**48 V rectifier module for telecom power shelves**

**Who needs it**
Telecom operators run their sites on 48 V shelves backed by batteries. They need a plug-in module that turns single-phase mains into 48 V DC and can be swapped while the site runs.

**Power**
- 3,500 W, 73 A, adjustable 42 to 58 V (set by the shelf's bus)
- Full power from 185 to 275 V AC with 40 °C inlet air; reduced power down to 100 V
- At most 200 W of heat at full load; air passes front to rear
- A failed module must not load the bus
- CAN link; on, protection and alarm visible from the front

**Existing shelf**
- 3U high (133.35 mm), 86 mm pitch; bay 126 high x 85 wide; module's rear face 273 behind the shelf's rim
- At most 20 mm in front of the rim when latched
- Floating DC socket: two 4 mm power contacts 23 apart, eight 1.5 mm signal positions, two used. Centre 95.5 above the module's underside, 71.4 from its right side
- Floating AC socket: three 2.5 mm contacts at 9.5 pitch, 25 A each. Centre 38.8 up, 67.4 from the right
- Latch slot in the bay floor: 25 wide, 13 long, 4 deep, starting 3.5 behind the rim

**Handling**
- 4 kg at most
- Swapped with one hand, no tools; release force 20 N at most
- Withstands a 150 N pull, both latched and on the released grip
- Earth connects at least 2 mm before mains
- Wearing parts replaceable on the bench with a screwdriver, power boards undisturbed

**Business**
- 50,000 a year; factory cost under €160
- Safety to IEC 62368-1
- We assemble and test electronics in house. Regional suppliers offer casting, machining, stamping, laser cutting, moulding, extrusion, forging, winding, plating, painting and catalogue parts.

The designer's answer:

**What 200 W and a fixed rear leave me**

I start with heat. At the 200 W limit and a 15 K rise, the air needed is 200 / (1.13 x 1005 x 15) = 0.0117 m³/s, about 12 l/s. Still air is hopeless: the case's long sides have about 0.11 m² of skin, which at 10 W/m²K and 20 K sheds some 23 W. So there is a fan, and I take one 80 x 38 mm unit that moves 85 CFM, 40 l/s, in free air. The surplus is for back pressure.

It can't sit at the rear. The shelf fixes both sockets there, and an 80 mm frame in a 125 mm high case would cover at least one of them. At the front it also breathes cool air. Twelve slots leave about 3,700 mm² open, and 184 hexagons in the rear wall, 5.8 mm across flats, leave 5,360 mm².

**Keeping the losses down**

At 185 V the input current is about 3,679 / 185 = 19.9 A. An ordinary bridge rectifier ahead of the boost stage puts two diodes in that path: 17.9 A average x 2 V = 36 W. I avoid most of that with a bridgeless boost stage, with a choke, transistor and diode for each line. It feeds a bus of about 410 V. A resonant half bridge follows, with a 15 : 4 + 4 transformer, so its natural output is 410 / 2 x 4 / 15 = 54.7 V, well inside the range.

The listed losses of the power parts add to 142 W. With 14 W for the fan, 4 W for the discharge resistors and 19 W allowed for boards, capacitors and supplies, I plan on 179 W. A blocking transistor and a 100 A fuse stand between the output stage and the bus, so that a failed module can be cut off.

Charge stays behind when the module is pulled. Two 120 kΩ resistors in parallel therefore sit across the 4.7 µF filter capacitor. From 389 V, the peak at 275 V AC, the exposed mains pins fall to 60 V in 60,000 x 0.0000047 x ln(389 / 60) = 0.5 s, or 1.1 s if one resistor fails. Two more of the same drain the 410 V bus, because a fan change opens the case. Its 1,640 µF need 60,000 x 0.00164 x ln(410 / 60) = 189 s to reach 60 V, or 378 s with one resistor. A warning printed on the cover, beside its front screw, asks for a wait of 10 minutes. The four resistors take (275² + 410²) / 60,000 = 4 W.

**Plugs 70 mm up from the wrong wall**

The module is built lying on its side, with a floor, three walls and a cover. The main board sits 5 mm above the floor, with the tall parts on it. The sockets' centres are 67 and 71 mm above the floor's outer face. Flexible leads from the main board could reach them, but 73 A at 5 A/mm² needs about 15 mm² of copper, in a crimped pair, plus a mains pair, all fitted by hand. The cost aim decides against that. I put a second board 48 mm above the first and solder the plugs' pins to it. Four hexagonal copper posts carry the current between the boards and help to hold the upper one.

The post screws under the main board are at mains potential on two posts, and their heads end 1.3 mm above the bare floor. That is too close to earthed metal, so a 0.5 mm polycarbonate liner covers the floor. The cover gets one too.

Eleven power transistors and diodes stand against two extruded 6063 heat sinks, over silicone pads. The control circuits go on two upright cards, held by sawn lengths of one extruded guide.

**The case**

Case and cover are 1 mm 5052 aluminium. They hold about 0.12 m² of sheet; in steel that would add 0.12 x 1 x (7.85 - 2.68) = 0.62 kg. At 50,000 a year progressive dies pay, and the cost aim favours them over laser cutting and folding. They ask for one thickness, an inside bend radius of one thickness, reliefs beside the flanges and webs that survive punching: 1 mm between hexagons. The fan bracket is 1 mm galvanised steel, with tapped collars for the fan's screws.

**One finger to release, one hand to pull**

A fixed bail needs about 18 mm behind the bar for fingers, plus 5 mm of bar, which breaks the 20 mm limit. A separate latch button would need a second grip. So a U-shaped handle folds flush into the front panel and also works the catch.

Two springs push the catch 3 mm out of the underside. Each has 0.5 mm wire, a 5.5 mm mean diameter and 8 coils, so 0.41 N/mm; shortened from 24 to 18 mm, the pair gives 4.9 N. Fingers 7.5 mm long on the handle lift the catch. At 56° they meet the panel, and the lift is 7.5 x sin 56.4° = 6.2 mm, which leaves the catch's tip 3.2 mm inside the case's outer face. The springs' greatest torque on the way is about 52 N mm. At the bar's near edge, 12.8 mm from the pivot, that is 4 N before friction.

A small torsion spring keeps the handle's fingers on the catch. If the shelf's lip holds the catch in by 3 mm, the handle stands out by asin(3 / 7.5) = 24°. A flat handle therefore shows that the catch is out.

With the module latched, a pull goes from the shelf's lip through the catch's heel into a ledge folded from the case wall. With the handle open, it goes through two 2.5 mm pins into the panel, then through two lugs to the case's front screws.

**Other pieces, by process**

The panel is moulded in PC-ABS and the handle in nylon with 50% glass, with side cores for the cross holes. The plug housings are PBT, pulled along their pins. The pins are headed from wire, pressed into the housings up to a collar and then bent. The posts are headed too, so their tapped hollows stay under three diameters deep. Liners and pads are cut with steel-rule dies. I buy the fan, magnetics, semiconductors, capacitors, resistors, spacers and screws.

**Building it, and getting the fan out again**

The sinks are loaded with their transistors and diodes and screwed to the main board; the leads are then soldered together with those of the magnetics and cards. That board goes into the lined case. The upper board, with its plugs, screws down onto the posts. Panel, handle, catch, bracket and fan form one front unit, which slides in last before the cover closes. Three screws release that unit again with the cover on. A loop in its lead lets it come forward, and the fan's four screws come out from behind.

**Check against the brief**

- Output of 3,500 W, 73 A, 42 to 58 V: sized for it; to be tested.
- Input: 19.9 A at 185 V, under the contacts' 25 A. The range, and reduced power at 100 V, are to be tested.
- Heat: 179 W estimated against 200 W; to be tested.
- Full power at 40 °C: to be tested. The mains sink takes 62 W on about 0.037 m² of fins. At an assumed 30 W/m²K it runs some 56 K above its air. The output sink, with 28 W on about 0.012 m², runs some 78 K above, which makes it the warm spot: 40 + 15 + 78 = 133 °C, over the 130 °C usual for FR4. But that counts the fins alone; with some 0.005 m² of bare spine it comes to 40 + 15 + 55 = 110 °C. If the test shows more than 130 °C, this sink needs more fin area.
- Failed module off the bus, CAN and lamps: provided; to be tested.
- Shelf fit: met. The case is 125 x 84 x 273 mm in a bay of 126 x 85 x 273, the panel 132 x 85.3 mm in 133.35 x 86, and 14 mm of the allowed 20 stands in front of the rim. The plugs are drawn on the sockets' centres. The catch, 24 mm wide and 3 mm out, lies 4 to 15.2 mm behind the rim, inside the slot's 3.5 to 16.5.
- Mass: 2.9 kg for the listed pieces, which leaves 1.1 kg for small board parts and leads; to be weighed.
- One hand, no tools: met in layout. The finger opening is only 14.5 mm high, which is tight in gloves; if a gloved trial fails, it must grow.
- Release force: about 4 N plus friction against 20 N; friction to be tested.
- 150 N latched: the lip pushes 5 mm further out than the ledge, so the catch tips and the ledge takes 150 x (1 + 5 / 31.5) = 174 N. Its bend sees about 174 x 3 / 4 = 131 MPa averaged over its 24 mm width, against a yield near 190. The load peaks under the catch's two legs, 1.5 mm thick, at the ledge's ends. Spread at 45°, it uses only some 9 mm of the bend: 174 x 3 / 1.5 = 348 MPa, so missed on this sum. The ledge must get stronger, or the heel must bear across its full width; then to be tested.
- 150 N on the open handle: I estimate 95 MPa in the bar if its legs give no fixity, close to the strength of moist nylon with 30% glass. That is too little margin for a grip people tug at, so the handle has 50% glass, roughly a third stronger when moist and somewhat dearer; to be tested.
- Earth first: met, by 6 - 2.5 = 3.5 mm between the pins' tips, against 2 mm.
- Wearing parts: met for the fan, with seven screws and the power boards untouched; missed for the electrolytic capacitors, which age too but are soldered in. Question to the buyer, before release: may modules come back to us for new capacitors? A no changes the main board: the two bulk capacitors then need a small board of their own, held by screws that can be reached with the cover off. Its place, contacts and insulation are still to be worked out.
- IEC 62368-1: to be tested, including how fast the exposed mains pins and the 410 V bus go dead after removal.
- Cost: not costed, so €160 isn't shown; pieces, tooling and assembly have to be priced first. One fan, stamped sheet, board-mounted plugs and extruded guides serve it.

The model doesn't have that capacitor board yet, nor the change to the ledge or heel, nor the warning printed on the cover.

Two clearances are tight by choice. The lifted catch passes 1.25 mm from the fan's frame, and the handle's fingers end 0.3 mm in front of the case's edge. The tolerances across both are still to be added up.

design.py (build123d, millimetres) builds the pieces and their assembly, and ends with product, the parts list, where each made piece names the folder of its shop programs. Its other words: bodies: what moves as one, the first standing still; joins: how the copies of a body hold; joints: a tree, each at 0 in the pose drawn; stops: copies that meet at the end of a range; followers: pushed along until they touch; springs: their two ends; cables: drawn only; order: each copy with the way it comes from, and how far; show: about six seconds of the product at work; stands: false if it is held, hung or bolted down; mounted: what a wall, door or bench holds; part_of: the larger machine; in_place: wound, tied or threaded where it sits; yearly: how many are made in a year; spec: the ratings, loads, sizes and flows of such a product; tools: tool points with their payload. Part 1 of 2:

FILE: design.py
"""48 V telecom rectifier module, 3500 W. It lies on its side: rear wall toward -y, cover up, underside toward +x."""
from math import acos, asin, atan2, copysign, degrees, hypot, radians, sin

from build123d import *


# Case: z = 0 is the outside of the floor, y = 0 the outside of the rear wall
WIDTH, HEIGHT, LENGTH = 125, 84, 273
SHEET, SEAM = 1, 0.2
WALL_TOP, LAP_BOTTOM, LAP_START = 76, 66, 6
HEX_AF, HEX_PITCH, HEX_FIRST = 5.8, 6.8, 5.4
HEX_RISE = HEX_PITCH * sin(radians(60))
HEX_ROWS = [range(-16 - row % 2, 18, 2) for row in range(9)]  # in half pitches
HEX_ROWS += [(-17, -3, -1, 1, 13, 15, 17), (-2, 0, 14, 16), (-17, -3, -1, 1, 13, 15, 17)]
HEX_TOP_X, HEX_TOP_Z, HEX_TOP_COUNT = -8.7, 77.5, 9
WINDOW_SILL = 59
DC_X, DC_WINDOW = -33, (36, 22)
AC_X, AC_WINDOW = 23.7, (32, 14)
REAR_SCREWS = [(-55.5, 77), (54, 77)]
REAR_NOTCH = (-6.5, 89, 0.4)  # middle, length, depth
WALL_RETURNS = [(-1, 37, 39, 4), (1, 58, 10, 5)]  # side, middle, length, leg
COVER_TABS = [(-55.5, 9, 11.8), (17, 44, 4.2), (53, 12, 11.8)]  # middle, length, leg
SIDE_SCREWS_Y, SIDE_SCREWS_Z = (25, 133, 222), 71
COVER_HOLE, COVER_HOLE_D = (-54, 127), 5
CSK_D, CSK_HOLE = 5.5, 4.1
M3_CLEAR, M4_CLEAR, WASHER = 3.4, 4.5, 0.6
CLINCH_D, CLINCH_SHANK = 4.2, 0.9  # M3 clinch nuts and standoffs
LINER = 0.5

# Front unit: x as in the case, y across, z = 0 at the panel's rear edge
PANEL_H, PANEL_W, PANEL_D, WALL, DRAFT = 132, 85.3, 13, 2.2, 1
FACE_W, FACE_STEP, FACE_LINE_X = 80.6, 0.4, 24
GRILLE_X, GRILLE_L, SLOTS, SLOT_PITCH, SLAT, SLAT_D = -20.5, 82, 12, 6.1, 1.4, 4
HUB_D, HUB_RISE, BAR_W, DISC_D = 31, 1, 4.4, 23
LAMP_X, LAMP_WINDOW, LAMP_PITCH = 29, (5.5, 47), 16
LAMP_BOARD, LAMP_BOARD_X, LAMP_BOARD_Z, LAMP_SCREW_Y = (14, 61, 1.6), -1.5, 4.4, 27.5
SOCKET_X, LAMP_SOCKETS = 24, {"front": (-16, 7), "fan": (14, 4)}  # y and ways of the JST PH sockets behind the lamp board
RECESS_X, RECESS_Z, RECESS_WALL, SCOOP_X, SCOOP_W = 38.5, 8.5, 2, 49, 57
WELL_X, WELL, WELL_Z, WELL_SLOPE, WELL_WALL = 52, (22.5, 34), 2, 35, 1.8
UNDERCUT = 3.5
PIVOT_X, PIVOT_Z, PIN_D, PIN_L, PIN_PLAY, HANDLE_PLAY = 61.5, 9, 2.5, 16, 0.25, 0.3
PIN_SEAT = PIN_D - 0.02  # the pin's knurl cuts into it
FINGER_L, FINGER_TIP, FINGER_ROOT, STOP_X = 7.5, 1.5, 1.65, 55
COIL_Y, COIL_R, COIL_WIRE, COIL_PITCH, COIL_TURNS, COIL_LEG, COIL_SPLAY = 36.9, 1.7, 0.4, 0.45, 5.25, 7, 3  # the handle's spring
TOP_SCREW_Z, TOP_TAB_W, TOP_TAB_END = 4, 12, 8.8
EAR_SCREW_X, EAR_SCREW_Z = 55, -9
LUG_X, LUG_W, LUG_T, LUG_END = 52, 15, 2.2, -14.5
EAR_Y = HEIGHT / 2 - SHEET - LUG_T
BRACKET_Z, BRACKET_L, BRACKET_W, EAR_L, EAR_LEG = -3.8, 120.6, 81.6, 22, 11.2
LIP_L, LIP_LEG = 58, 3.6  # lips stiffen the bracket beside the fan's opening
BOSSES, BOSS_D, BOSS_PILOT, BOSS_CLEAR = [(33, -35.5), (33, 35.5)], 6, 2.3, 3.8
FAN_X, FAN, FAN_D, FAN_HOLES, FAN_BORE, FAN_FLATS, FAN_COLLAR = -20, 80, 38, 71.5, 76, 70, 1.1  # 80 mm fan
CATCH_T, CATCH_PLAY, NOSE_W, NOSE_OUT, NOSE_L, NOSE_D = 1.5, 0.2, 24, 3, 8, 11.2
RAMP_IN, HEEL_GAP, LEDGE = 0.6, 0.3, 8  # the ramp starts inside the case's wall
STEM_X, STEM_W, BAR_X, TAB_Y, TAB_W, TAB_END = 27.5, 14, 48, 31.5, 5, 5
GUIDES_X, SHOULDER_D, SHOULDER_L, OVERRUN = (32.5, 47.5), 4, 2, 0.7
SPRING_Y, SPRING_D, SPRING_WIRE, SPRING_L, SPRING_FREE, SPRING_COILS = 12, 6, 0.5, 18, 24, 8
TONGUE = (4, 3)
CATCH_Z = BRACKET_Z - CATCH_PLAY - CATCH_T
NOTCH_D = NOSE_D + HEEL_GAP - CATCH_Z - CATCH_T
TAB_X = PIVOT_X - (FINGER_TIP + FINGER_ROOT) / 2
SPRING_Z = (CATCH_Z + BRACKET_Z + SHEET) / 2
STOP_ARM = (PIVOT_X - STOP_X, PIVOT_Z - RECESS_Z + RECESS_WALL)
SWING = degrees(atan2(*STOP_ARM) + acos(FINGER_ROOT / hypot(*STOP_ARM)) + asin((FINGER_ROOT - FINGER_TIP) / FINGER_L)) - 90
STROKE = FINGER_L * sin(radians(SWING))

# Plugs: x across, y up from the connector board, z = 0 at the mouth and toward the shelf
PLUG_Y, PLUG_D, PLUG_FLOOR, PLUG_WALL, PLUG_DRAFT = 1.3, 21, 3, 1.5, 0.5
MOUTH_SILL, APRON_SILL, WINDOW_PLAY = 5.5, 1.6, 0.4
MOUTH_R = PLUG_WALL / 2  # inside corners of the DC plug's shroud
DC_PIN_Y, DC_PITCH, SIGNAL_GRID, DC_KEY = 13.4, 23, (5, 3.3), 3
AC_PIN_Y, AC_PITCH, AC_CELL = 9.4, 9.5, (8.3, 7.8)
AC_LEAD_IN = (0.4, 0.6)  # across and up
KNURL_STEP, KNURL_BITE, COLLAR_STEP, COLLAR_L, PIN_TAIL = 0.2, 0.02, 1.2, 0.8, 4  # steps on the diameter
FOOT, FOOT_X, FOOT_SCREW_Z, FOOT_PILOT = (4.6, 8.4), {DC_WINDOW: 15.2, AC_WINDOW: 16.8}, -6, (1.8, 6)
FLOOR_Y = PLUG_Y + PLUG_D - PLUG_FLOOR
PINS = {  # diameter, height, set-back of the tip, y of the leg, bend radius, tip chamfer
    "power": (4, DC_PIN_Y, 6, 30, 6, 0.4),
    "upper signal": (1.5, DC_PIN_Y + SIGNAL_GRID[1], 9, 31, 3, 0.3),
    "lower signal": (1.5, DC_PIN_Y - SIGNAL_GRID[1], 9, 26.5, 3, 0.3),
    "earth": (2.5, AC_PIN_Y, 2.5, 28, 4, 0.3),
    "mains": (2.5, AC_PIN_Y, 6, 28, 4, 0.7)}
PIN_X = {"power": (DC_X - DC_PITCH / 2, DC_X + DC_PITCH / 2), "upper signal": (DC_X - SIGNAL_GRID[0],),
         "lower signal": (DC_X - SIGNAL_GRID[0],), "earth": (AC_X - AC_PITCH,), "mains": (AC_X, AC_X + AC_PITCH)}

# Boards and their large parts, in the case's x and y
BOARD, MAIN_Z, POST_L, POST_AF, POST_THREAD, POST_PILOT = 2, 6, 48, 7, 7.5, 9.5
MAIN_TOP = MAIN_Z + BOARD
UPPER_Z = MAIN_TOP + POST_L
UPPER_TOP = UPPER_Z + BOARD
MAIN_OUTLINE = [(-59, 3), (59, 3), (59, 247), (23, 247), (23, 225), (11, 225), (7, 227), (-47, 227), (-51, 225), (-59, 225)]  # notched for the heads of the fan's screws
UPPER_OUTLINE = [(-59.5, 3), (59, 3), (59, 116), (-2, 116), (-2, 56), (-59.5, 56)]
EARTH_PILLAR, PILLAR, TIE_Z = (-55, 9.5), (2.5, 112), 73
BOARD_SCREWS = [(54, 10), (-55, 191), (55, 195), (-14, 222)]
STANDOFFS = [EARTH_PILLAR, *BOARD_SCREWS, PILLAR]
SPACERS = [EARTH_PILLAR, PILLAR, (-11, 9.5), (49, 9.5), (-24, 43), (22, 43)]
POSTS = {"plus": (-46, 48), "minus": (-10, 27), "line": (53, 62), "neutral": (53, 75)}
CARD_X, CARD_Z, CARD_T, CARD_H, CARDS = -57, 9, 1.6, 56, {"mains": (114, 156), "output": (58, 110)}
CARD_GUIDES, GUIDE_L, GUIDE_WALL, GUIDE_GRIP, GUIDE_PLAY = [(-53, y) for y in (56, 112, 158)], 45, 1.2, 1.2, 0.1
LINK_Y, LINK_Z = {"mains": 116, "output": 108}, 51  # the lead from the optocouplers to the mains card
HEADER_X, HEADER_PITCH, HEADER_RISE, HEADERS = -50.2, 2.54, 5.5, {"mains": (141, 8), "output": (68, 6)}
HEADER_NETS = {"mains": "V_N V_L +12V RELAY NTC CT1 CSA GA GND CT2 V_BUS GB CSB DRIVE1 GND DRIVE2",
               "output": "SENSE+ SENSE- OUT+ SINK OUT- G_BLOCK SGND S2 SGND GATE2 GATE1 S1"}
REAR_LEAD, FRONT_LEAD = "CANH CANL AUX OUT-", "OUT- FEED TACH FAN_PWM RED YELLOW GREEN"
REAR_SOCKET, SOCKET_H, LEAD_D, LEAD_Z = (-31.5, 50), 6, 3, 78
CARD_SOCKETS = {"rear": 65.5, "front": 81}  # along the top edge of the output card
SINK_X, SINK_L, SINK_LIFT, SINK_LAND, SINK_SPINE, FIN, FIN_FIRST = 6, 95, 4, 6, 4, 1.2, 27.5
SINKS = {  # y of the rear end, fins over the devices, their reach, y of the devices on the -x and on the +x face
    "output": (8, 4, 8, (19, 38, 57, 76, 94), ()),
    "mains": (129, 7, 16, (173, 195), (140, 162, 184, 206))}
FIN_PITCH, SINK_SCREWS = {"output": 5.5, "mains": 6}, {"output": (40, 85), "mains": (22, 90)}
SENSORS, SENSOR_PAD = [(SINK_X, 12), (SINK_X, 133)], (5, 7, 4.5)  # a thermistor under each sink, which squeezes a pad onto it
DEVICE, DEVICE_LIFT, DEVICE_HOLE_Z, DEVICE_BACK, DEVICE_PITCH = (16, 5, 21), 4.5, 19.3, 2.4, 5.45  # TO-247, on the shoulders of its leads
PAD, PAD_T = (17.5, 23), 0.5
WOUND = {  # places, lead diameter, leads
    "boost choke": ([(45, 168), (45, 226)], 2, [(10, 0), (-10, 0)]),
    "filter choke": ([(39, 105)], 2, [(-11, -8), (-11, 8), (11, -8), (11, 8)]),
    "resonant choke": ([(-24, 142.5)], 2, [(6, 9), (6, -9)]),
    "transformer": ([(-28, 101.5)], 3.5, [(10, 23.5), (-10, 23.5), (15, -23.5), (0, -23.5), (-15, -23.5)]),
    "output choke": ([(-25.5, 61)], 3.5, [(-8, 5), (-8, -5)]),
    "output fuse": ([(-22, 19)], 3.5, [(0, -7), (0, 7)]),
    "bulk capacitor": ([(-38, 173), (-38, 209)], 1.7, [(0, 5), (0, -5)]),
    "filter capacitor": ([(35.5, 21)], 1, [(0, 13.75), (0, -13.75)]),
    "discharge resistor": ([(26, 60), (34, 60), (-14, 170), (-14, 201)], 0.8, [(0, 11), (0, -11)])}  # two across the mains, two across the 410 V bus
LEAD_PLAY, LEAD_TAIL, BED = 0.3, 3.5, (19, 23, 4)

LIFT = (PANEL_W - HEIGHT) / 2
CASE = Pos(0, 0, LIFT)
FRONT = CASE * Pos(0, LENGTH, HEIGHT / 2) * Rot(-90, 0, 0)
CARD = Plane((CARD_X, 0, CARD_Z), (0, 1, 0), (1, 0, 0)).location
ON_BASE = (Align.CENTER, Align.CENTER, Align.MIN)
X, Y, Z = Vector(1, 0, 0), Vector(0, 1, 0), Vector(0, 0, 1)


def seat(point, outward):
    """The place of a screw, a countersink or a nut on a face."""
    return Plane(point, z_dir=outward).location


SIDE_SEATS = [seat((side * WIDTH / 2, y, SIDE_SCREWS_Z), X * side) for side in (-1, 1) for y in SIDE_SCREWS_Y]
REAR_SEATS = [seat((x, 0, z), -Y) for x, z in REAR_SCREWS]
FLOOR_SEAT = seat((EAR_SCREW_X, LENGTH + EAR_SCREW_Z, 0), -Z)
COVER_SEATS = [seat((*at, HEIGHT), Z) for at in (*SPACERS, (EAR_SCREW_X, LENGTH + EAR_SCREW_Z))]
TOP_SEAT = seat((0.1 - PANEL_H / 2, 0, TOP_SCREW_Z), -X)
PIVOT_SEATS = [seat((PIVOT_X, side * (PANEL_W / 2 - 0.25), PIVOT_Z), -Y * side) for side in (-1, 1)]
COIL_L = COIL_TURNS * COIL_PITCH
COIL_LEGS = [Pos(PIVOT_X, COIL_Y + side * COIL_L / 2, PIVOT_Z) * Rot(0, turn, 0) * seat((0, 0, COIL_R), X * side) for side, turn in ((-1, COIL_SPLAY), (1, 90 - COIL_SPLAY))]
COIL_TIPS = [(leg * Pos(0, 0, COIL_LEG)).position for leg in COIL_LEGS]
FAN_SEATS = [seat((FAN_X + i * FAN_HOLES / 2, j * FAN_HOLES / 2, BRACKET_Z + SHEET), Z) for i in (-1, 1) for j in (-1, 1)]
INWARD = Pos(0, 0, -2 * SHEET) * Rot(180, 0, 0)
COVER_NUTS = [place * INWARD for place in SIDE_SEATS + REAR_SEATS]
BRACKET_NUTS = [*(seat((EAR_SCREW_X, side * (EAR_Y - SHEET), EAR_SCREW_Z), -Y * side) for side in (-1, 1)),
                seat((2 * SHEET - WIDTH / 2, 0, TOP_SCREW_Z), X), *(seat((x, 0, BRACKET_Z + SHEET), Z) for x in GUIDES_X)]
FOOT_SCREWS = [(x + side * FOOT_X[window], PLUG_Y - FOOT_SCREW_Z) for x, window in ((DC_X, DC_WINDOW), (AC_X, AC_WINDOW)) for side in (-1, 1)]
DEVICES = {name: [Pos(SINK_X + side * (SINK_LAND / 2 + PAD_T + DEVICE_BACK), y) * Rot(0, 0, side * 90)
                  for side, row in zip((-1, 1), sink[3:]) for y in row] for name, sink in SINKS.items()}
SINK_FEET = [(SINK_X, sink[0] + y) for name, sink in SINKS.items() for y in SINK_SCREWS[name]]


def flange(middle, inward, up, length, leg, t=SHEET):
    """A square bend of inside radius t, with its root and its leg. middle lies on the outside corner."""
    with BuildPart() as bend:
        with BuildSketch(Plane(middle, inward, inward.cross(up))) as section:
            Polygon((0, 0), (3 * t, 0), (3 * t, t), (t, t), (t, leg), (0, leg), align=None)
            fillet(section.vertices().sort_by_distance((0, 0, 0))[0], 2 * t)
            fillet(section.vertices().sort_by_distance((t, t, 0))[0], t)
        extrude(amount=length / 2, both=True)
    return bend.part


def relief(middle, inward, up, length, t=SHEET):
    """The notch that frees a flange from the edge beside it."""
    return Plane(middle, inward, up).location * Solid.make_box(3 * t, length + 2 * t, t, Plane((0, -length / 2 - t, 0)))


def countersink(depth=SHEET):
    with BuildPart() as cone:
        with BuildSketch(Plane.XZ):
            Polygon((0, 0), (CSK_D / 2, 0), (CSK_HOLE / 2, (CSK_HOLE - CSK_D) / 2), (CSK_HOLE / 2, -depth), (0, -depth), align=None)
        revolve()
    return cone.part


def make_chassis():
    with BuildPart() as chassis:
        with Locations((0, (LENGTH + 2 * SHEET) / 2)):
            Box(WIDTH - 6 * SHEET, LENGTH - 2 * SHEET, SHEET, align=ON_BASE)
        add(flange((0, 0, 0), Y, Z, WIDTH - 6 * SHEET, 3 * SHEET))
        for side, z, length, leg in WALL_RETURNS:
            x = side * WIDTH / 2
            add(flange((x, (LENGTH + 3 * SHEET) / 2, 0), -X * side, Z, LENGTH - 3 * SHEET, WALL_TOP))
            with Locations((x - side * SHEET / 2, 2 * SHEET + SEAM, 2 * SHEET)):
                Box(SHEET, 2 * SHEET, WALL_TOP - 2 * SHEET, align=ON_BASE)
            add(relief((x, SHEET + SEAM, z), Y, -X * side, length), mode=Mode.SUBTRACT)
            add(flange((x, SHEET + SEAM, z), Y, -X * side, length, leg))
        with BuildSketch(Plane.YZ.offset(-WIDTH / 2)):  # tab for the panel's top screw
            with Locations((LENGTH, HEIGHT / 2)):
                RectangleRounded(2 * TOP_TAB_END, TOP_TAB_W, 2)
            with Locations((LENGTH + TOP_SCREW_Z, HEIGHT / 2)):
                Circle(M3_CLEAR / 2, mode=Mode.SUBTRACT)
        extrude(amount=SHEET)
        with Locations((WIDTH / 2, LENGTH, HEIGHT / 2)):  # notch for the catch, whose heel bears on the ledge behind it
            Box(2 * SHEET, 2 * (NOTCH_D + 3 * SHEET), NOSE_W + 2 * SHEET, mode=Mode.SUBTRACT)
        add(flange((WIDTH / 2, LENGTH - NOTCH_D, HEIGHT / 2), -Y, -X, NOSE_W, LEDGE))
        with Locations(*STANDOFFS):
            Cylinder(CLINCH_D / 2, SHEET, align=ON_BASE, mode=Mode.SUBTRACT)
        with BuildSketch(Plane.XZ) as rear:
            with Locations((0, HEIGHT / 2 + SHEET)):
                Rectangle(WIDTH, HEIGHT - 2 * SHEET)
            fillet(rear.vertices().group_by(Axis.Y)[-1], 1.5)
            with Locations((REAR_NOTCH[0], HEIGHT)):
                Rectangle(REAR_NOTCH[1], 2 * REAR_NOTCH[2], mode=Mode.SUBTRACT)
            for x, window in ((DC_X, DC_WINDOW), (AC_X, AC_WINDOW)):
                with Locations((x, WINDOW_SILL)):
                    Rectangle(*window, align=(Align.CENTER, Align.MIN), mode=Mode.SUBTRACT)
            with Locations(*[(k * HEX_PITCH / 2, HEX_FIRST + row * HEX_RISE) for row, ks in enumerate(HEX_ROWS) for k in ks],
                           *[(HEX_TOP_X + k * HEX_PITCH, HEX_TOP_Z) for k in range(HEX_TOP_COUNT)]):
                RegularPolygon(HEX_AF / 2, 6, major_radius=False, rotation=30, mode=Mode.SUBTRACT)
        extrude(amount=-SHEET)
        with Locations(*SIDE_SEATS, *REAR_SEATS, FLOOR_SEAT):
            add(countersink(), mode=Mode.SUBTRACT)
    return chassis.part


def make_cover():
    start = SHEET + SEAM
    with BuildPart() as cover:
        with Locations((0, (LENGTH + start) / 2, HEIGHT - SHEET)):
            Box(WIDTH - 8 * SHEET, LENGTH - start, SHEET, align=ON_BASE)
        for x, length, leg in COVER_TABS:
            add(relief((x, SHEET, HEIGHT), Y, -Z, length), mode=Mode.SUBTRACT)
            add(flange((x, SHEET, HEIGHT), Y, -Z, length, leg))
        for side in (-1, 1):
            add(flange((side * (WIDTH / 2 - SHEET), (LENGTH + LAP_START) / 2, HEIGHT), -X * side, -Z, LENGTH - LAP_START, HEIGHT - LAP_BOTTOM))
        with Locations(*COVER_NUTS):
            Hole(CLINCH_D / 2, SHEET)
        with Locations(*COVER_SEATS):
            add(countersink(), mode=Mode.SUBTRACT)
        with Locations((*COVER_HOLE, HEIGHT)):
            Hole(COVER_HOLE_D / 2, SHEET)
    return cover.part


def make_fan_bracket():
    ear_x, top = (BRACKET_L - EAR_L - SHEET) / 2, BRACKET_Z + SHEET
    with BuildPart() as bracket:
        with BuildSketch(Plane.XY.offset(BRACKET_Z)):
            RectangleRounded(BRACKET_L, BRACKET_W, 1.5)
            with BuildSketch(mode=Mode.SUBTRACT), Locations((FAN_X, 0)):
                Circle(FAN_BORE / 2)
                Rectangle(FAN_FLATS, FAN_FLATS, mode=Mode.INTERSECT)
            with Locations((BRACKET_L / 2, -TAB_Y), (BRACKET_L / 2, TAB_Y)):
                RectangleRounded(2 * (BRACKET_L / 2 - TAB_X + STROKE + 2 * CATCH_T + 0.5), TAB_W + 1, 0.5, mode=Mode.SUBTRACT)
            with Locations((ear_x, -BRACKET_W / 2), (ear_x, BRACKET_W / 2)):
                Rectangle(EAR_L + 2 * SHEET, BRACKET_W - 2 * EAR_Y, mode=Mode.SUBTRACT)
            with Locations((BAR_X - SPRING_L, 0)), GridLocations(0, 2 * SPRING_Y, 1, 2):
                Rectangle(SPRING_L + TONGUE[0] + 0.5, SPRING_D + 0.6, align=(Align.MIN, Align.CENTER), mode=Mode.SUBTRACT)
                RectangleRounded(2 * TONGUE[0], TONGUE[1], 1)
            for y, ways in LAMP_SOCKETS.values():
                with Locations((SOCKET_X, y)):
                    RectangleRounded(6.5, 2 * ways + 4, 1, mode=Mode.SUBTRACT)
            with Locations(*BOSSES):
                Circle(BOSS_CLEAR / 2, mode=Mode.SUBTRACT)
        extrude(amount=SHEET)
        with Locations(*FAN_SEATS):  # collars, tapped M4
            Cylinder((4 + SHEET) / 2, FAN_COLLAR, align=ON_BASE)
            Hole(4 / 2)
        for middle, inward, up, length, leg in [*(((ear_x, side * EAR_Y, top), -Y * side, -Z, EAR_L, EAR_LEG) for side in (-1, 1)),
                                                *(((FAN_X, side * BRACKET_W / 2, BRACKET_Z), -Y * side, Z, LIP_L, LIP_LEG) for side in (-1, 1)),
                                                ((SHEET - WIDTH / 2, 0, BRACKET_Z), X, Z, TOP_TAB_W, TOP_TAB_END - BRACKET_Z)]:
            add(relief(middle, inward, up, length), mode=Mode.SUBTRACT)
            add(flange(middle, inward, up, length, leg))
        with Locations(*BRACKET_NUTS):
            Hole(CLINCH_D / 2, SHEET)
    return bracket.part

def make_catch():
    tip, top, bar_end = WIDTH / 2 + NOSE_OUT, CATCH_Z + CATCH_T, TAB_X - 3 * CATCH_T
    with BuildPart() as catch:
        with BuildSketch(Plane.XY.offset(CATCH_Z)):
            for x0, x1, width in ((STEM_X, BAR_X, STEM_W), (BAR_X, bar_end, 2 * TAB_Y + TAB_W), (bar_end, tip, NOSE_W - 4 * CATCH_T)):
                with Locations(((x0 + x1) / 2, 0)):
                    Rectangle(x1 - x0, width)
            with Locations((BAR_X, -SPRING_Y), (BAR_X, SPRING_Y)):
                RectangleRounded(2 * TONGUE[0], TONGUE[1], 1)
            with Locations(*[(x + STROKE / 2, 0) for x in GUIDES_X]):
                SlotCenterToCenter(STROKE + 2 * OVERRUN, SHOULDER_D + 2 * CATCH_PLAY, mode=Mode.SUBTRACT)
        extrude(amount=CATCH_T)
        for side in (-1, 1):
            add(flange((TAB_X, side * TAB_Y, CATCH_Z), -X, Z, TAB_W, TAB_END - CATCH_Z, CATCH_T))
            add(flange((tip - NOSE_L / 2, side * NOSE_W / 2, top), -Y * side, -Z, NOSE_L, NOSE_D, CATCH_T))
        with BuildSketch(Plane.XZ):  # the ramp that rides over the shelf's lip
            Polygon((tip, top - 2 * CATCH_T - 0.5), (tip - NOSE_OUT - RAMP_IN, top - NOSE_D), (tip, top - NOSE_D), align=None)
        extrude(amount=NOSE_W / 2, both=True, mode=Mode.SUBTRACT)
    return catch.part


def scoop(drop, width):
    """The finger scoop between the handle's legs, lowered by drop."""
    with BuildPart() as block:
        with BuildSketch(Plane.XZ):
            with BuildLine():
                TangentArc((PANEL_H / 2, PANEL_D - drop), (SCOOP_X, RECESS_Z - drop), tangent=(-1, 0))
                Polyline((SCOOP_X, RECESS_Z - drop), (SCOOP_X, 0), (PANEL_H / 2, 0), (PANEL_H / 2, PANEL_D - drop))
            make_face()
        extrude(amount=width, both=True)
        with BuildSketch(Plane.XY.offset(RECESS_Z - drop)):
            Rectangle(2 * PANEL_H, width)
        add(extrude(amount=PANEL_D, taper=DRAFT, mode=Mode.PRIVATE), mode=Mode.INTERSECT)
    return block.part


def finger_well(wall=0):
    """The pocket in the scoop, grown by wall; its floor rises under the bar."""
    with BuildPart() as well:
        with BuildSketch(Plane.XY.offset(PANEL_D)), Locations((WELL_X, 0)):
            RectangleRounded(WELL[0] + 2 * wall, WELL[1] + 2 * wall, 2.5)
        extrude(amount=WELL_Z - wall - PANEL_D, taper=DRAFT)
        fillet(well.faces().sort_by(Axis.Z)[0].edges(), 2)
        split(bisect_by=Plane((WELL_X, 0, WELL_Z), z_dir=Z.rotate(Axis.Y, WELL_SLOPE)).offset(-wall))
    return well.part


def eye(inset=0):
    """Hub and cross bar of the grille."""
    with BuildSketch() as shape:
        Circle(HUB_D / 2 - inset)
        Rectangle(BAR_W - 2 * inset, SLOTS * SLOT_PITCH + 2 - 2 * inset)
        fillet([v for v in shape.vertices() if abs(v.Y) < HUB_D / 2 and abs(v.X) < BAR_W], 8 + inset)
    return Pos(GRILLE_X, 0) * shape.sketch


def panel_lugs():
    """They take the pull of the handle to the case's screws."""
    with BuildPart() as lugs:
        with BuildSketch(Plane.XY.offset(RECESS_Z - RECESS_WALL)), Locations((LUG_X, 0)), GridLocations(0, 2 * EAR_Y + LUG_T, 1, 2):
            Rectangle(LUG_W, LUG_T)
        extrude(amount=LUG_END - RECESS_Z + RECESS_WALL, taper=DRAFT / 2)
    return lugs.part


def panel_hollow():
    """The room behind the front panel."""
    back = PANEL_D - WALL
    with BuildPart() as hollow:
        with BuildSketch():
            RectangleRounded(PANEL_H - 2 * WALL, PANEL_W - 2 * WALL, 0.8)
        room = extrude(amount=back, taper=DRAFT)
        with BuildSketch(Plane.XY.offset(back)):
            with Locations((GRILLE_X - 2, 0)):
                RectangleRounded(GRILLE_L + 7, SLOTS * SLOT_PITCH + 2, 3)
        extrude(amount=WALL - SLAT_D, taper=DRAFT, mode=Mode.SUBTRACT)
        with BuildSketch(Plane.XY.offset(back - 2)):
            add(eye(SLAT))
        extrude(amount=2)
        with BuildSketch(Plane.XY.offset(back)), Locations((PANEL_H / 2, 0)):
            Rectangle(PANEL_H - 2 * (RECESS_X - RECESS_WALL), 2 * PANEL_W)
        extrude(amount=RECESS_Z - RECESS_WALL - back, taper=DRAFT, mode=Mode.SUBTRACT)
        add(scoop(RECESS_WALL, SCOOP_W - 2 * WALL) & room)
        add(finger_well(WELL_WALL), mode=Mode.SUBTRACT)
        with BuildSketch(Plane.XY.offset(PANEL_D - SLAT_D)), Locations((-PANEL_H / 2, 0)):
            Rectangle(PANEL_H - WIDTH, TOP_TAB_W)
        extrude(amount=SLAT_D - PANEL_D, taper=DRAFT / 2, mode=Mode.SUBTRACT)
        add(panel_lugs(), mode=Mode.SUBTRACT)
    return hollow.part


def panel_pilots():
    """Cored holes for the thread-forming screws."""
    with BuildPart() as pilots:
        with Locations(*[(*at, BRACKET_Z + SHEET) for at in BOSSES]):
            Cone(BOSS_PILOT / 2, BOSS_PILOT / 2 - 0.12, PANEL_D - WALL - BRACKET_Z - SHEET, align=ON_BASE)
        with Locations(*[(LAMP_X, side * LAMP_SCREW_Y, LAMP_BOARD_Z + LAMP_BOARD[2]) for side in (-1, 1)]):
            Cone(0.87, 0.82, 5.5, align=ON_BASE)
    return pilots.part


def make_front_panel():
    back, grille_w = PANEL_D - WALL, SLOTS * SLOT_PITCH - SLAT
    with BuildPart() as panel:
        with BuildSketch():
            RectangleRounded(PANEL_H, PANEL_W, 1.5)
        extrude(amount=PANEL_D, taper=DRAFT)
        add(panel_lugs())
        with Locations((0, 0, PANEL_D)), GridLocations(0, FACE_W + 2 * WALL * 2, 1, 2):
            Box(PANEL_H, 4 * WALL, 2 * FACE_STEP, mode=Mode.SUBTRACT)
        with Locations((FACE_LINE_X, 0, PANEL_D)):
            Box(0.5, PANEL_W, 0.5, rotation=(0, 45, 0), mode=Mode.SUBTRACT)
        with BuildPart(mode=Mode.SUBTRACT):  # recess for the handle
            with BuildSketch(Plane.XY.offset(PANEL_D)), Locations((PANEL_H / 2, 0)):
                Rectangle(PANEL_H - 2 * RECESS_X, FACE_W + 0.2)
            extrude(amount=RECESS_Z - PANEL_D, taper=DRAFT)
            add(scoop(0, SCOOP_W), mode=Mode.SUBTRACT)
        add(finger_well(), mode=Mode.SUBTRACT)
        with BuildSketch(Plane.XY.offset(RECESS_Z)), Locations((PANEL_H / 2, 0)), GridLocations(0, (FACE_W + SCOOP_W) / 2, 1, 2):
            Rectangle(PANEL_H - 2 * STOP_X, (FACE_W - SCOOP_W) / 2)
        extrude(amount=-4, taper=DRAFT, mode=Mode.SUBTRACT)
        with BuildPart():  # the bowed hub and cross bar
            with BuildSketch(Plane.XY.offset(PANEL_D)):
                add(eye())
            extrude(amount=HUB_RISE)
            with BuildSketch(Plane.YZ):
                with BuildLine():
                    bow = ThreePointArc((-grille_w / 2, PANEL_D), (0, PANEL_D + HUB_RISE), (grille_w / 2, PANEL_D))
                    Line(bow @ 0, bow @ 1)
                make_face()
            extrude(amount=PANEL_H, both=True, mode=Mode.INTERSECT)
            with Locations((GRILLE_X, 0, PANEL_D)):
                Cylinder(DISC_D / 2 + 0.2, HUB_RISE, align=ON_BASE, mode=Mode.SUBTRACT)
        add(panel_hollow(), mode=Mode.SUBTRACT)
        with BuildPart(mode=Mode.SUBTRACT):  # air slots
            with BuildSketch(Plane.XY.offset(PANEL_D)), Locations((GRILLE_X, 0)), GridLocations(0, SLOT_PITCH, 1, SLOTS):
                Rectangle(GRILLE_L, SLOT_PITCH - SLAT)
            extrude(amount=-SLAT_D, taper=DRAFT)
            with BuildSketch(Plane.XY.offset(PANEL_D)), Locations((GRILLE_X, 0)):
                RectangleRounded(GRILLE_L, grille_w, 3.5)
            extrude(amount=-SLAT_D, taper=DRAFT, mode=Mode.INTERSECT)
            with BuildSketch(Plane.XY.offset(PANEL_D)):
                add(eye())
            extrude(amount=-SLAT_D, taper=-DRAFT, mode=Mode.SUBTRACT)
        with Locations((LAMP_X, 0, PANEL_D)):
            Box(*LAMP_WINDOW, 2 * WALL, mode=Mode.SUBTRACT)
        with BuildSketch(Plane.XY.offset(back)), Locations(*BOSSES):
            Circle(BOSS_D / 2)
        extrude(amount=BRACKET_Z + SHEET - back, taper=DRAFT / 2)
        with BuildSketch(Plane.XY.offset(back)), Locations((LAMP_X, -LAMP_SCREW_Y), (LAMP_X, LAMP_SCREW_Y)):
            Circle(2.3)
        extrude(amount=LAMP_BOARD_Z + LAMP_BOARD[2] - back, taper=DRAFT)
        add(panel_pilots(), mode=Mode.SUBTRACT)
        with Locations(*PIVOT_SEATS):
            Cylinder(PIN_SEAT / 2, 2 * (PIN_L + 1), mode=Mode.SUBTRACT)
        with Locations((EAR_SCREW_X, 0, EAR_SCREW_Z)):
            Cylinder(M3_CLEAR / 2, PANEL_W, rotation=(90, 0, 0), mode=Mode.SUBTRACT)
        with Locations(TOP_SEAT):
            add(countersink(4), mode=Mode.SUBTRACT)
            Cylinder(CSK_D / 2, 1, align=ON_BASE, mode=Mode.SUBTRACT)
    return panel.part


def bar_undercut():
    """A fingertip lifts the bar by it; with the handle open it faces the pull."""
    lip = (SCOOP_X - HANDLE_PLAY, RECESS_Z + UNDERCUT)
    with BuildPart() as wedge:
        with BuildSketch(Plane.XY.offset(lip[1])), Locations((lip[0], 0)):
            Rectangle(2 * UNDERCUT, WELL[1])
        extrude(amount=-UNDERCUT, taper=-2 * DRAFT)
        split(bisect_by=Plane((lip[0], 0, lip[1]), z_dir=X - Z))
    return wedge.part


def spring_slot():
    with BuildPart() as slot:
        with BuildSketch(Plane.XY.offset(COIL_TIPS[0].Z + COIL_WIRE / 2)), Locations((PIVOT_X, COIL_Y)):
            Rectangle(2 * (COIL_LEG + 2), COIL_L + 2 * COIL_WIRE)
        extrude(amount=-PANEL_D, taper=-DRAFT)
    return slot.part


def make_handle_spring():
    """It keeps the handle's fingers on the catch, so that the handle stands out while the catch is not home."""
    with BuildPart() as spring:
        with Locations(seat((PIVOT_X, COIL_Y, PIVOT_Z), Y)):
            Cylinder(COIL_R + COIL_WIRE / 2 + 0.02, COIL_L + COIL_WIRE + 0.04)
            Cylinder(COIL_R - COIL_WIRE / 2 - 0.02, 2 * COIL_L, mode=Mode.SUBTRACT)
        with Locations(*COIL_LEGS):
            Cylinder(COIL_WIRE / 2, COIL_LEG, align=ON_BASE)
    return spring.part


def make_handle():
    hub, bar = PANEL_D - PIVOT_Z, RECESS_X + 2 * HANDLE_PLAY
    with BuildPart() as handle:
        with BuildSketch(Plane.XZ):
            with Locations((bar - 1, RECESS_Z)):
                Rectangle(PIVOT_X - bar + 1, PANEL_D - RECESS_Z, align=(Align.MIN, Align.MIN))
            with Locations((PIVOT_X, PIVOT_Z)):
                Circle(hub)
                Polygon((-FINGER_ROOT, 0), (-FINGER_TIP, -FINGER_L), (FINGER_TIP, -FINGER_L), (FINGER_ROOT, 0), align=None)
                with Locations((0, -FINGER_L)):
                    Circle(FINGER_TIP)
        extrude(amount=FACE_W / 2, both=True)
        with BuildSketch(Plane.XY.offset(PIVOT_Z)) as plan:
            with Locations((bar, 0)):
                Rectangle(PANEL_H / 2 - bar + 1, FACE_W - 2 * HANDLE_PLAY, align=(Align.MIN, Align.CENTER))
            with Locations((SCOOP_X - HANDLE_PLAY, 0)):
                Rectangle(PANEL_H, SCOOP_W + 2 * HANDLE_PLAY, align=(Align.MIN, Align.CENTER), mode=Mode.SUBTRACT)
            fillet(plan.vertices().filter_by_position(Axis.X, bar, SCOOP_X), 0.6)
        extrude(amount=PIVOT_Z - HANDLE_PLAY, both=True, taper=DRAFT, mode=Mode.INTERSECT)  # the fingers end short of the case's front edge
        with BuildSketch(Plane.XY.offset(PIVOT_Z - hub)), Locations((PIVOT_X, 0)), GridLocations(0, FACE_W, 1, 2):  # room for the lugs
            Rectangle(2 * hub, FACE_W - 2 * (EAR_Y - HANDLE_PLAY))
        extrude(amount=-FINGER_L, taper=-DRAFT, mode=Mode.SUBTRACT)
        add([bar_undercut(), spring_slot()], mode=Mode.SUBTRACT)
        with Locations((PIVOT_X, 0, PIVOT_Z)):
            Cylinder((PIN_D + PIN_PLAY) / 2, FACE_W, rotation=(90, 0, 0), mode=Mode.SUBTRACT)
    return handle.part


def make_lamp_window():
    flange_z, board = PANEL_D - WALL - 1.2, LAMP_BOARD_Z + LAMP_BOARD[2]
    with BuildPart() as window:
        with Locations((0, 0, flange_z)):
            Box(LAMP_WINDOW[0] + 2, LAMP_WINDOW[1] + 2, 1.2, align=ON_BASE)
        with BuildSketch(Plane.XY.offset(PANEL_D - WALL)):
            Rectangle(LAMP_WINDOW[0] - 0.4, LAMP_WINDOW[1] - 0.4)
        extrude(amount=WALL, taper=DRAFT)
        with BuildSketch(Plane.XY.offset(flange_z)), GridLocations(0, LAMP_PITCH, 1, 3):  # light pipes
            Circle(1.5)
        extrude(amount=-2, taper=2 * DRAFT)
        with BuildSketch(Plane.XY.offset(flange_z)), GridLocations(0, LAMP_PITCH, 1, 2):  # feet on the lamp board
            Rectangle(LAMP_WINDOW[0], 1.5)
        extrude(amount=board - flange_z, taper=DRAFT)
    return window.part


def make_hub_disc():
    with BuildPart() as disc:
        Cylinder(DISC_D / 2, HUB_RISE, align=ON_BASE)
    return disc.part


def foot_pilots(window, beyond=0):
    with BuildPart() as pilots:
        with Locations((0, FOOT_PILOT[1], FOOT_SCREW_Z)), GridLocations(2 * FOOT_X[window], 0, 2, 1):
            Cylinder(FOOT_PILOT[0] / 2, FOOT_PILOT[1] + beyond, rotation=(90, 0, 0), align=ON_BASE)
    return pilots.part


def plug_shell(window):
    """Shroud, apron and feet of a plug that fills its window."""
    width, top = window[0] - 2 * WINDOW_PLAY, WINDOW_SILL + window[1] - WINDOW_PLAY - UPPER_TOP
    with BuildPart() as shell:
        with BuildSketch():
            with Locations((0, MOUTH_SILL - PLUG_WALL)):
                Rectangle(width, top - MOUTH_SILL + PLUG_WALL, align=(Align.CENTER, Align.MIN))
            with GridLocations(width / 3, 0, 3, 1):
                Rectangle(PLUG_WALL, MOUTH_SILL, align=(Align.CENTER, Align.MIN))
        extrude(amount=-PLUG_D, taper=PLUG_DRAFT)
        with BuildSketch(), Locations((0, APRON_SILL)):
            Rectangle(width, MOUTH_SILL - APRON_SILL, align=(Align.CENTER, Align.MIN))
        extrude(amount=-PLUG_WALL, taper=PLUG_DRAFT)
        with BuildSketch(), GridLocations(2 * FOOT_X[window], 0, 2, 1):  # bosses for the screws, clear of the mouth
            Rectangle(FOOT[0], MOUTH_SILL, align=(Align.CENTER, Align.MIN))
        extrude(amount=-FOOT[1], taper=PLUG_DRAFT)
        add(foot_pilots(window), mode=Mode.SUBTRACT)
    return shell.part


def dc_mouth():
    width, top = DC_WINDOW[0] - 2 * WINDOW_PLAY - 2 * PLUG_WALL, 2 * DC_PIN_Y - MOUTH_SILL - 0.2
    with BuildPart() as mouth:
        with BuildSketch() as outline:
            with Locations((0, MOUTH_SILL)):
                Rectangle(width, top - MOUTH_SILL, align=(Align.CENTER, Align.MIN))
            chamfer(outline.vertices().group_by(Axis.Y)[0], DC_KEY)
            fillet(outline.vertices(), MOUTH_R + 0.25)  # the draft narrows it toward the floor
        extrude(amount=PLUG_FLOOR - PLUG_D, taper=PLUG_DRAFT)
        fillet(mouth.faces().sort_by(Axis.Z)[0].edges(), MOUTH_R)
        extrude(offset(outline.sketch, 0.6, kind=Kind.INTERSECTION, mode=Mode.PRIVATE), amount=-1.5, taper=25)  # lead-in
    return mouth.part


def make_dc_housing():
    with BuildPart() as housing:
        add(plug_shell(DC_WINDOW))
        add(dc_mouth(), mode=Mode.SUBTRACT)
        with Locations((0, DC_PIN_Y)):
            with GridLocations(DC_PITCH, 0, 2, 1):
                Hole((PINS["power"][0] + KNURL_STEP - KNURL_BITE) / 2)
            with Locations(*[(i * SIGNAL_GRID[0], j * SIGNAL_GRID[1]) for i in (-1, 0, 1) for j in (-1, 0, 1) if (i, j) != (-1, 0)]):
                Hole((PINS["upper signal"][0] + KNURL_STEP - KNURL_BITE) / 2)
    return housing.part


def ac_mouth():
    with BuildPart() as mouth:
        with BuildSketch(), Locations((0, AC_PIN_Y)):
            with GridLocations(AC_PITCH, 0, 3, 1):
                Rectangle(*AC_CELL)
            with Locations((AC_PITCH + AC_CELL[0] / 2, 0)):  # key
                Rectangle(2, 2.5, mode=Mode.SUBTRACT)
        extrude(amount=PLUG_FLOOR - PLUG_D, taper=PLUG_DRAFT)
        with BuildSketch(), Locations((0, AC_PIN_Y)), GridLocations(AC_PITCH, 0, 3, 1):  # lead-in
            Rectangle(AC_CELL[0] + 2 * AC_LEAD_IN[0], AC_CELL[1] + 2 * AC_LEAD_IN[1])
        extrude(amount=-1.5, taper=25)
    return mouth.part


def make_ac_housing():
    with BuildPart() as housing:
        add(plug_shell(AC_WINDOW))
        add(ac_mouth(), mode=Mode.SUBTRACT)
        with Locations((0, AC_PIN_Y)), GridLocations(AC_PITCH, 0, 3, 1):
            Hole((PINS["mains"][0] + KNURL_STEP - KNURL_BITE) / 2)
    return housing.part


def make_pin(kind, straight=False):
    """A right-angle contact pin; z = 0 is the top of the connector board. It is pressed in straight, up to its collar, and then bent."""
    d, high, tip, leg, radius, point = PINS[kind]
    with BuildPart() as pin:
        with BuildLine() as path:
            FilletPolyline((0, tip, high), (0, leg, high), (0, leg, -PIN_TAIL), radius=radius)
        with BuildSketch(Plane((0, tip, high), z_dir=Y)):
            Circle(d / 2)
        extrude(amount=path.wire().length) if straight else sweep()
        chamfer(pin.faces().filter_by(GeomType.PLANE).edges(), point)
        with Locations(seat((0, FLOOR_Y, high), Y)):  # knurled seat and collar
            Cylinder((d + KNURL_STEP) / 2, PLUG_FLOOR, align=ON_BASE)
            Cylinder((d + COLLAR_STEP) / 2, COLLAR_L, align=(Align.CENTER, Align.CENTER, Align.MAX))
    return pin.part


def make_post():
    with BuildPart() as post:
        with BuildSketch():
            RegularPolygon(POST_AF / 2, 6, major_radius=False)
        extrude(amount=POST_L)
        with Locations(seat((0, 0, 0), -Z), seat((0, 0, POST_L), Z)):
            Hole(4 / 2, POST_THREAD)
            Hole(3.3 / 2, POST_PILOT)
    return post.part


def guide_section():
    """A slot each way for a card's edge, beside a port for the screw."""
    slot_x, web = CARD_X + CARD_T / 2 - CARD_GUIDES[0][0], CARDS["mains"][0] - CARDS["output"][1] - 4 * GUIDE_PLAY
    with BuildSketch() as section:
        Circle(BOSS_D / 2)
        with Locations((slot_x, 0)):
            Rectangle(CARD_T + 2 * (GUIDE_PLAY + GUIDE_WALL), web + 2 * GUIDE_GRIP)
            with GridLocations(0, web + 2 * GUIDE_GRIP, 1, 2):
                Rectangle(CARD_T + 2 * GUIDE_PLAY, 2 * GUIDE_GRIP, mode=Mode.SUBTRACT)
        Circle(BOSS_PILOT / 2, mode=Mode.SUBTRACT)
    return section.sketch


def make_card_guide():
    with BuildPart() as guide:
        extrude(guide_section(), GUIDE_L)
    return guide.part


def sink_section(kind):
    """Spine with a land for the devices; fins run down to the board on a side that carries none."""
    _, fins, reach, *rows = SINKS[kind]
    with BuildSketch() as section:
        with Locations((0, SINK_LIFT)):
            Rectangle(SINK_LAND, FIN_FIRST - SINK_LIFT, align=(Align.CENTER, Align.MIN))
            Rectangle(SINK_SPINE, FIN_FIRST - SINK_LIFT + (fins - 1) * FIN_PITCH[kind] + 1.5, align=(Align.CENTER, Align.MIN))
        for side, row in zip((-1, 1), rows):
            with Locations(*[(side * reach / 2, FIN_FIRST + k * FIN_PITCH[kind]) for k in range(0 if row else -3, fins)]):
                Rectangle(reach, FIN)
        fillet(section.vertices(), 0.4)
    return section.sketch


def sink_holes(kind):
    """Mouth, direction and depth of each M3 thread."""
    y0, _, _, *rows = SINKS[kind]
    return [((0, y, SINK_LIFT), Z, 8) for y in SINK_SCREWS[kind]] + [
        ((side * SINK_LAND / 2, y - y0, DEVICE_HOLE_Z), -X * side, SINK_LAND) for side, row in zip((-1, 1), rows) for y in row]


def make_sink(kind):
    with BuildPart() as sink:
        with BuildSketch(Plane.XZ):
            add(sink_section(kind))
        extrude(amount=-SINK_L)
        for mouth, way, depth in sink_holes(kind):
            with Locations(seat(mouth, way)):
                Cylinder(3 / 2, depth, align=ON_BASE, mode=Mode.SUBTRACT)
                Cylinder(2.5 / 2, depth + 2, align=ON_BASE, mode=Mode.SUBTRACT)
    return sink.part


def make_pad():
    with BuildPart() as pad:
        with BuildSketch():
            with Locations((0, DEVICE_LIFT + DEVICE[2] / 2 - DEVICE_HOLE_Z)):
                RectangleRounded(*PAD, 1)
            Circle(3.1 / 2, mode=Mode.SUBTRACT)
        extrude(amount=PAD_T)
    return pad.part


def make_cushion(width, length, thickness):
    with BuildPart() as cushion:
        with BuildSketch():
            RectangleRounded(width, length, 2)
        extrude(amount=thickness)
    return cushion.part

def liner(outline, holes):
    with BuildPart() as film:
        with BuildSketch() as blank:
            Polygon(*outline, align=None)
            fillet(blank.vertices(), 2)
            with Locations(*holes):
                Circle(3.6, mode=Mode.SUBTRACT)
        extrude(amount=LINER)
    return film.part


def make_floor_liner():
    return liner([(x + copysign(1, x), y) for x, y in MAIN_OUTLINE], STANDOFFS)


def make_cover_liner():
    return liner([(-58, 15), (58, 15), (58, 227), (-58, 227)], [at for at in SPACERS if at[1] > 15])


def leads(kind):
    places, _, pins = WOUND[kind]
    return [(x + u, y + v) for x, y in places for u, v in pins]


def header_pins(kind):
    """Row (-1 or 1) and y of each pin."""
    y, count = HEADERS[kind]
    return [(row, y + (k - (count - 1) / 2) * HEADER_PITCH) for k in range(count) for row in (-1, 1)]


def bare_board(outline, thickness, holes):
    with BuildPart() as board:
        with BuildSketch() as shape:
            Polygon(*outline, align=None)
            fillet(shape.vertices(), 1)
            for d, places in holes:
                with Locations(*places):
                    Circle(d / 2, mode=Mode.SUBTRACT)
        extrude(amount=thickness)
    return board.part


def make_main_board():
    return bare_board(MAIN_OUTLINE, BOARD, [
        (3.2, STANDOFFS + SINK_FEET + CARD_GUIDES), (4.3, POSTS.values()),
        (1.5, [place * Pos(k * DEVICE_PITCH, 0) for row in DEVICES.values() for place in row for k in (-1, 0, 1)]),
        (1, [(HEADER_X + row * HEADER_PITCH / 2, y) for kind in HEADERS for row, y in header_pins(kind)]),
        *((d + LEAD_PLAY, leads(kind)) for kind, (_, d, _) in WOUND.items())])


def make_connector_board():
    return bare_board(UPPER_OUTLINE, BOARD, [(3.2, SPACERS), (4.3, POSTS.values()), (2.5, FOOT_SCREWS),
                                             *((pin[0] + LEAD_PLAY, [(x, pin[3]) for x in PIN_X[kind]]) for kind, pin in PINS.items())])


CARD_ROW = MAIN_TOP + HEADER_RISE - CARD_Z
LAMP_OUTLINE = [(LAMP_BOARD_X + i * LAMP_BOARD[0] / 2, j * LAMP_BOARD[1] / 2) for i, j in ((-1, -1), (1, -1), (1, 1), (-1, 1))]


def make_card(kind):
    rear, fore = CARDS[kind]
    return bare_board([(rear, 0), (fore, 0), (fore, CARD_H), (rear, CARD_H)], CARD_T, [(1, [(y, CARD_ROW + row * HEADER_PITCH / 2) for row, y in header_pins(kind)])])


def make_lamp_board():
    return bare_board(LAMP_OUTLINE, LAMP_BOARD[2], [(2.5, [(0, -LAMP_SCREW_Y), (0, LAMP_SCREW_Y)])])


def make_spring():
    with BuildPart() as spring:
        Cylinder(SPRING_D / 2, SPRING_L, align=ON_BASE)
        Cylinder(SPRING_D / 2 - SPRING_WIRE, SPRING_L, align=ON_BASE, mode=Mode.SUBTRACT)
    return spring.part


# Bought parts

def turned(*profile):
    with BuildPart() as part:
        with BuildSketch(Plane.XZ):
            Polygon(*profile, align=None)
        revolve()
    return part.part


def make_case_screw(length):
    """M3, countersunk, with an undercut head for thin sheet and a cross recess."""
    with BuildPart() as screw:
        add(turned((0, 0), (CSK_D / 2, 0), (CSK_D / 2 - 0.9, -0.9), (1.5, -0.9), (1.5, 0.3 - length), (1.2, -length), (0, -length)))
        with BuildSketch():
            Rectangle(3, 0.8, rotation=45)
            Rectangle(3, 0.8, rotation=-45)
        cross = extrude(amount=-1.6, mode=Mode.PRIVATE)
        add(cross & turned((0, 0), (1.6, 0), (0.5, -1.6), (0, -1.6)), mode=Mode.SUBTRACT)
    return screw.part


def make_pan_screw(d, length, head, high, washer=0):
    """A captive spring washer, pressed flat, counts to the head."""
    top, tip = high + washer, washer - length
    return turned((0, top), (0.3 * head, top), (head / 2, top - 0.55 * high), (head / 2, 0), (d / 2, 0), (d / 2, tip + 0.4), (d / 2 - 0.4, tip), (0, tip))


def make_clinch_nut():
    return turned((1.5, -CLINCH_SHANK), (CLINCH_D / 2, -CLINCH_SHANK), (CLINCH_D / 2, 0), (3.15, 0), (3.15, 1.5), (1.5, 1.5))


def make_shoulder_screw():
    """DIN 923, M3."""
    top = SHOULDER_L + 1.8
    with BuildPart() as screw:
        add(turned((0, top), (3.5, top), (3.5, SHOULDER_L), (SHOULDER_D / 2, SHOULDER_L), (SHOULDER_D / 2, 0), (1.5, 0), (1.5, -4.5), (0, -4.5)))
        with Locations((0, 0, top)):
            Box(7, 0.8, 1.8, mode=Mode.SUBTRACT)
    return screw.part


def make_spacer(length, stud=0):
    with BuildPart() as spacer:
        with BuildSketch():
            RegularPolygon(5.5 / 2, 6, major_radius=False)
        extrude(amount=length)
        with Locations((0, 0, length)):
            Hole(1.5, 8 if stud else length)
        if stud:
            Cylinder(1.5, stud, align=(Align.CENTER, Align.CENTER, Align.MAX))
    return spacer.part


def make_standoff():
    return turned((1.5, 0), (CLINCH_D / 2, 0), (CLINCH_D / 2, MAIN_Z), (1.5, MAIN_Z))


def make_pivot_pin():  # the knurl, 2.7 across, is left smooth
    return turned((0, 0), (PIN_D / 2 - 0.25, 0), (PIN_D / 2, 0.25), (PIN_D / 2, PIN_L - 0.25), (PIN_D / 2 - 0.25, PIN_L), (0, PIN_L))


def make_sink_spacer():
    return turned((1.6, 0), (2.5, 0), (2.5, SINK_LIFT), (1.6, SINK_LIFT))


def make_cable_tie():
    """Round a spacer and the lead beside it."""
    length = 6.4 + LEAD_D
    with BuildPart() as tie:
        with BuildSketch(), Locations((-LEAD_D / 2, 0)):
            SlotOverall(length + 2, 7.5)
            with Locations((0, 5.25)):
                Rectangle(4.5, 4)
            SlotOverall(length, 5.5, mode=Mode.SUBTRACT)
        extrude(amount=1.25, both=True)
    return tie.part


def make_fan_frame():
    with BuildPart() as frame:
        with BuildSketch():
            RectangleRounded(FAN, FAN, 4)
            Circle(FAN_BORE / 2 + 0.5, mode=Mode.SUBTRACT)
            with GridLocations(FAN_HOLES, FAN_HOLES, 2, 2):
                Circle(M4_CLEAR / 2, mode=Mode.SUBTRACT)
        extrude(amount=FAN_D)
        with BuildSketch():
            Circle(18)
            Rectangle(FAN, 2.5, rotation=45)
            Rectangle(FAN, 2.5, rotation=-45)
        extrude(amount=4)
        Cylinder(4, 24, align=ON_BASE)
    return frame.part


def make_fan_rotor():
    with BuildPart() as rotor:
        with Locations((0, 0, 20.5)), PolarLocations(27, 7):
            Box(24, 34, 1.4, rotation=(55, 0, 0))
        with Locations((0, 0, 5)):
            Cylinder(FAN_BORE / 2 - 0.5, 31, align=ON_BASE, mode=Mode.INTERSECT)
            Cylinder(18, 31, align=ON_BASE)
        Cylinder(4.05, 24.05, align=ON_BASE, mode=Mode.SUBTRACT)
    return rotor.part


def make_device():
    """TO-247, standing on the board with its back toward +y."""
    with BuildPart() as device:
        with Locations((0, DEVICE_BACK - DEVICE[1] / 2, DEVICE_LIFT)):
            Box(*DEVICE, align=ON_BASE)
        with GridLocations(DEVICE_PITCH, 0, 3, 1):
            Box(2.2, 0.6, DEVICE_LIFT, align=ON_BASE)
            Box(1.2, 0.6, 2 * LEAD_TAIL)
        with Locations((0, 0, DEVICE_HOLE_Z)):
            Cylinder(3.6 / 2, 2 * DEVICE[1], rotation=(90, 0, 0), mode=Mode.SUBTRACT)
    return device.part


def with_leads(kind, body, rise=1):
    _, d, pins = WOUND[kind]
    with BuildPart() as part:
        add(body)
        with Locations((0, 0, -LEAD_TAIL)), Locations(*pins):
            Cylinder(d / 2, LEAD_TAIL + rise, align=ON_BASE)
    return part.part


def make_toroid(kind, d, width, base, way):
    with BuildPart() as choke:
        Box(*base, 3, align=ON_BASE)
        with BuildSketch(Plane((0, 0, d / 2 + 2), Z, Z.cross(way))), Locations((d / 3, 0)):
            RectangleRounded(d / 3, width, d / 8)
        revolve(axis=Axis((0, 0, d / 2 + 2), way))
    return with_leads(kind, choke.part)


def make_cored(kind, across, along, high):
    """A pair of E cores round a taped winding, on a bobbin."""
    with BuildPart() as part:
        Box(across * 0.9, along, 3, align=ON_BASE)
        Box(across * 0.55, along, high, align=ON_BASE)
        with BuildSketch(Plane.XY.offset(high * 0.2)):
            RectangleRounded(across, along * 0.68, across / 5)
        extrude(amount=high * 0.65)
    return with_leads(kind, part.part)


def make_bulk_capacitor():
    return with_leads("bulk capacitor", turned((0, 0), (17.5, 0), (17.5, 59), (16.5, 60), (0, 60)))


def make_filter_capacitor():
    with BuildPart() as box:
        with Locations((0, 0, BED[2])):
            Box(21, 31.5, 31, align=ON_BASE)
        fillet(box.edges().filter_by(Axis.Z), 1.5)
    return with_leads("filter capacitor", box.part, BED[2] + 1)


def make_output_fuse():
    with BuildPart() as fuse:
        Box(8, 20, 24, align=ON_BASE)
        fillet(fuse.edges().filter_by(Axis.Z), 1)
    return with_leads("output fuse", fuse.part)


def make_discharge_resistor():
    """It lies between its bent leads, clear of the board."""
    kind, high = "discharge resistor", 3.5
    with BuildPart() as resistor:
        with Locations((0, 0, high)):
            Cylinder(2.6, 17, rotation=(90, 0, 0))
            Box(0.6, 2 * WOUND[kind][2][0][1], 0.6)
    return with_leads(kind, resistor.part, high + 0.4)
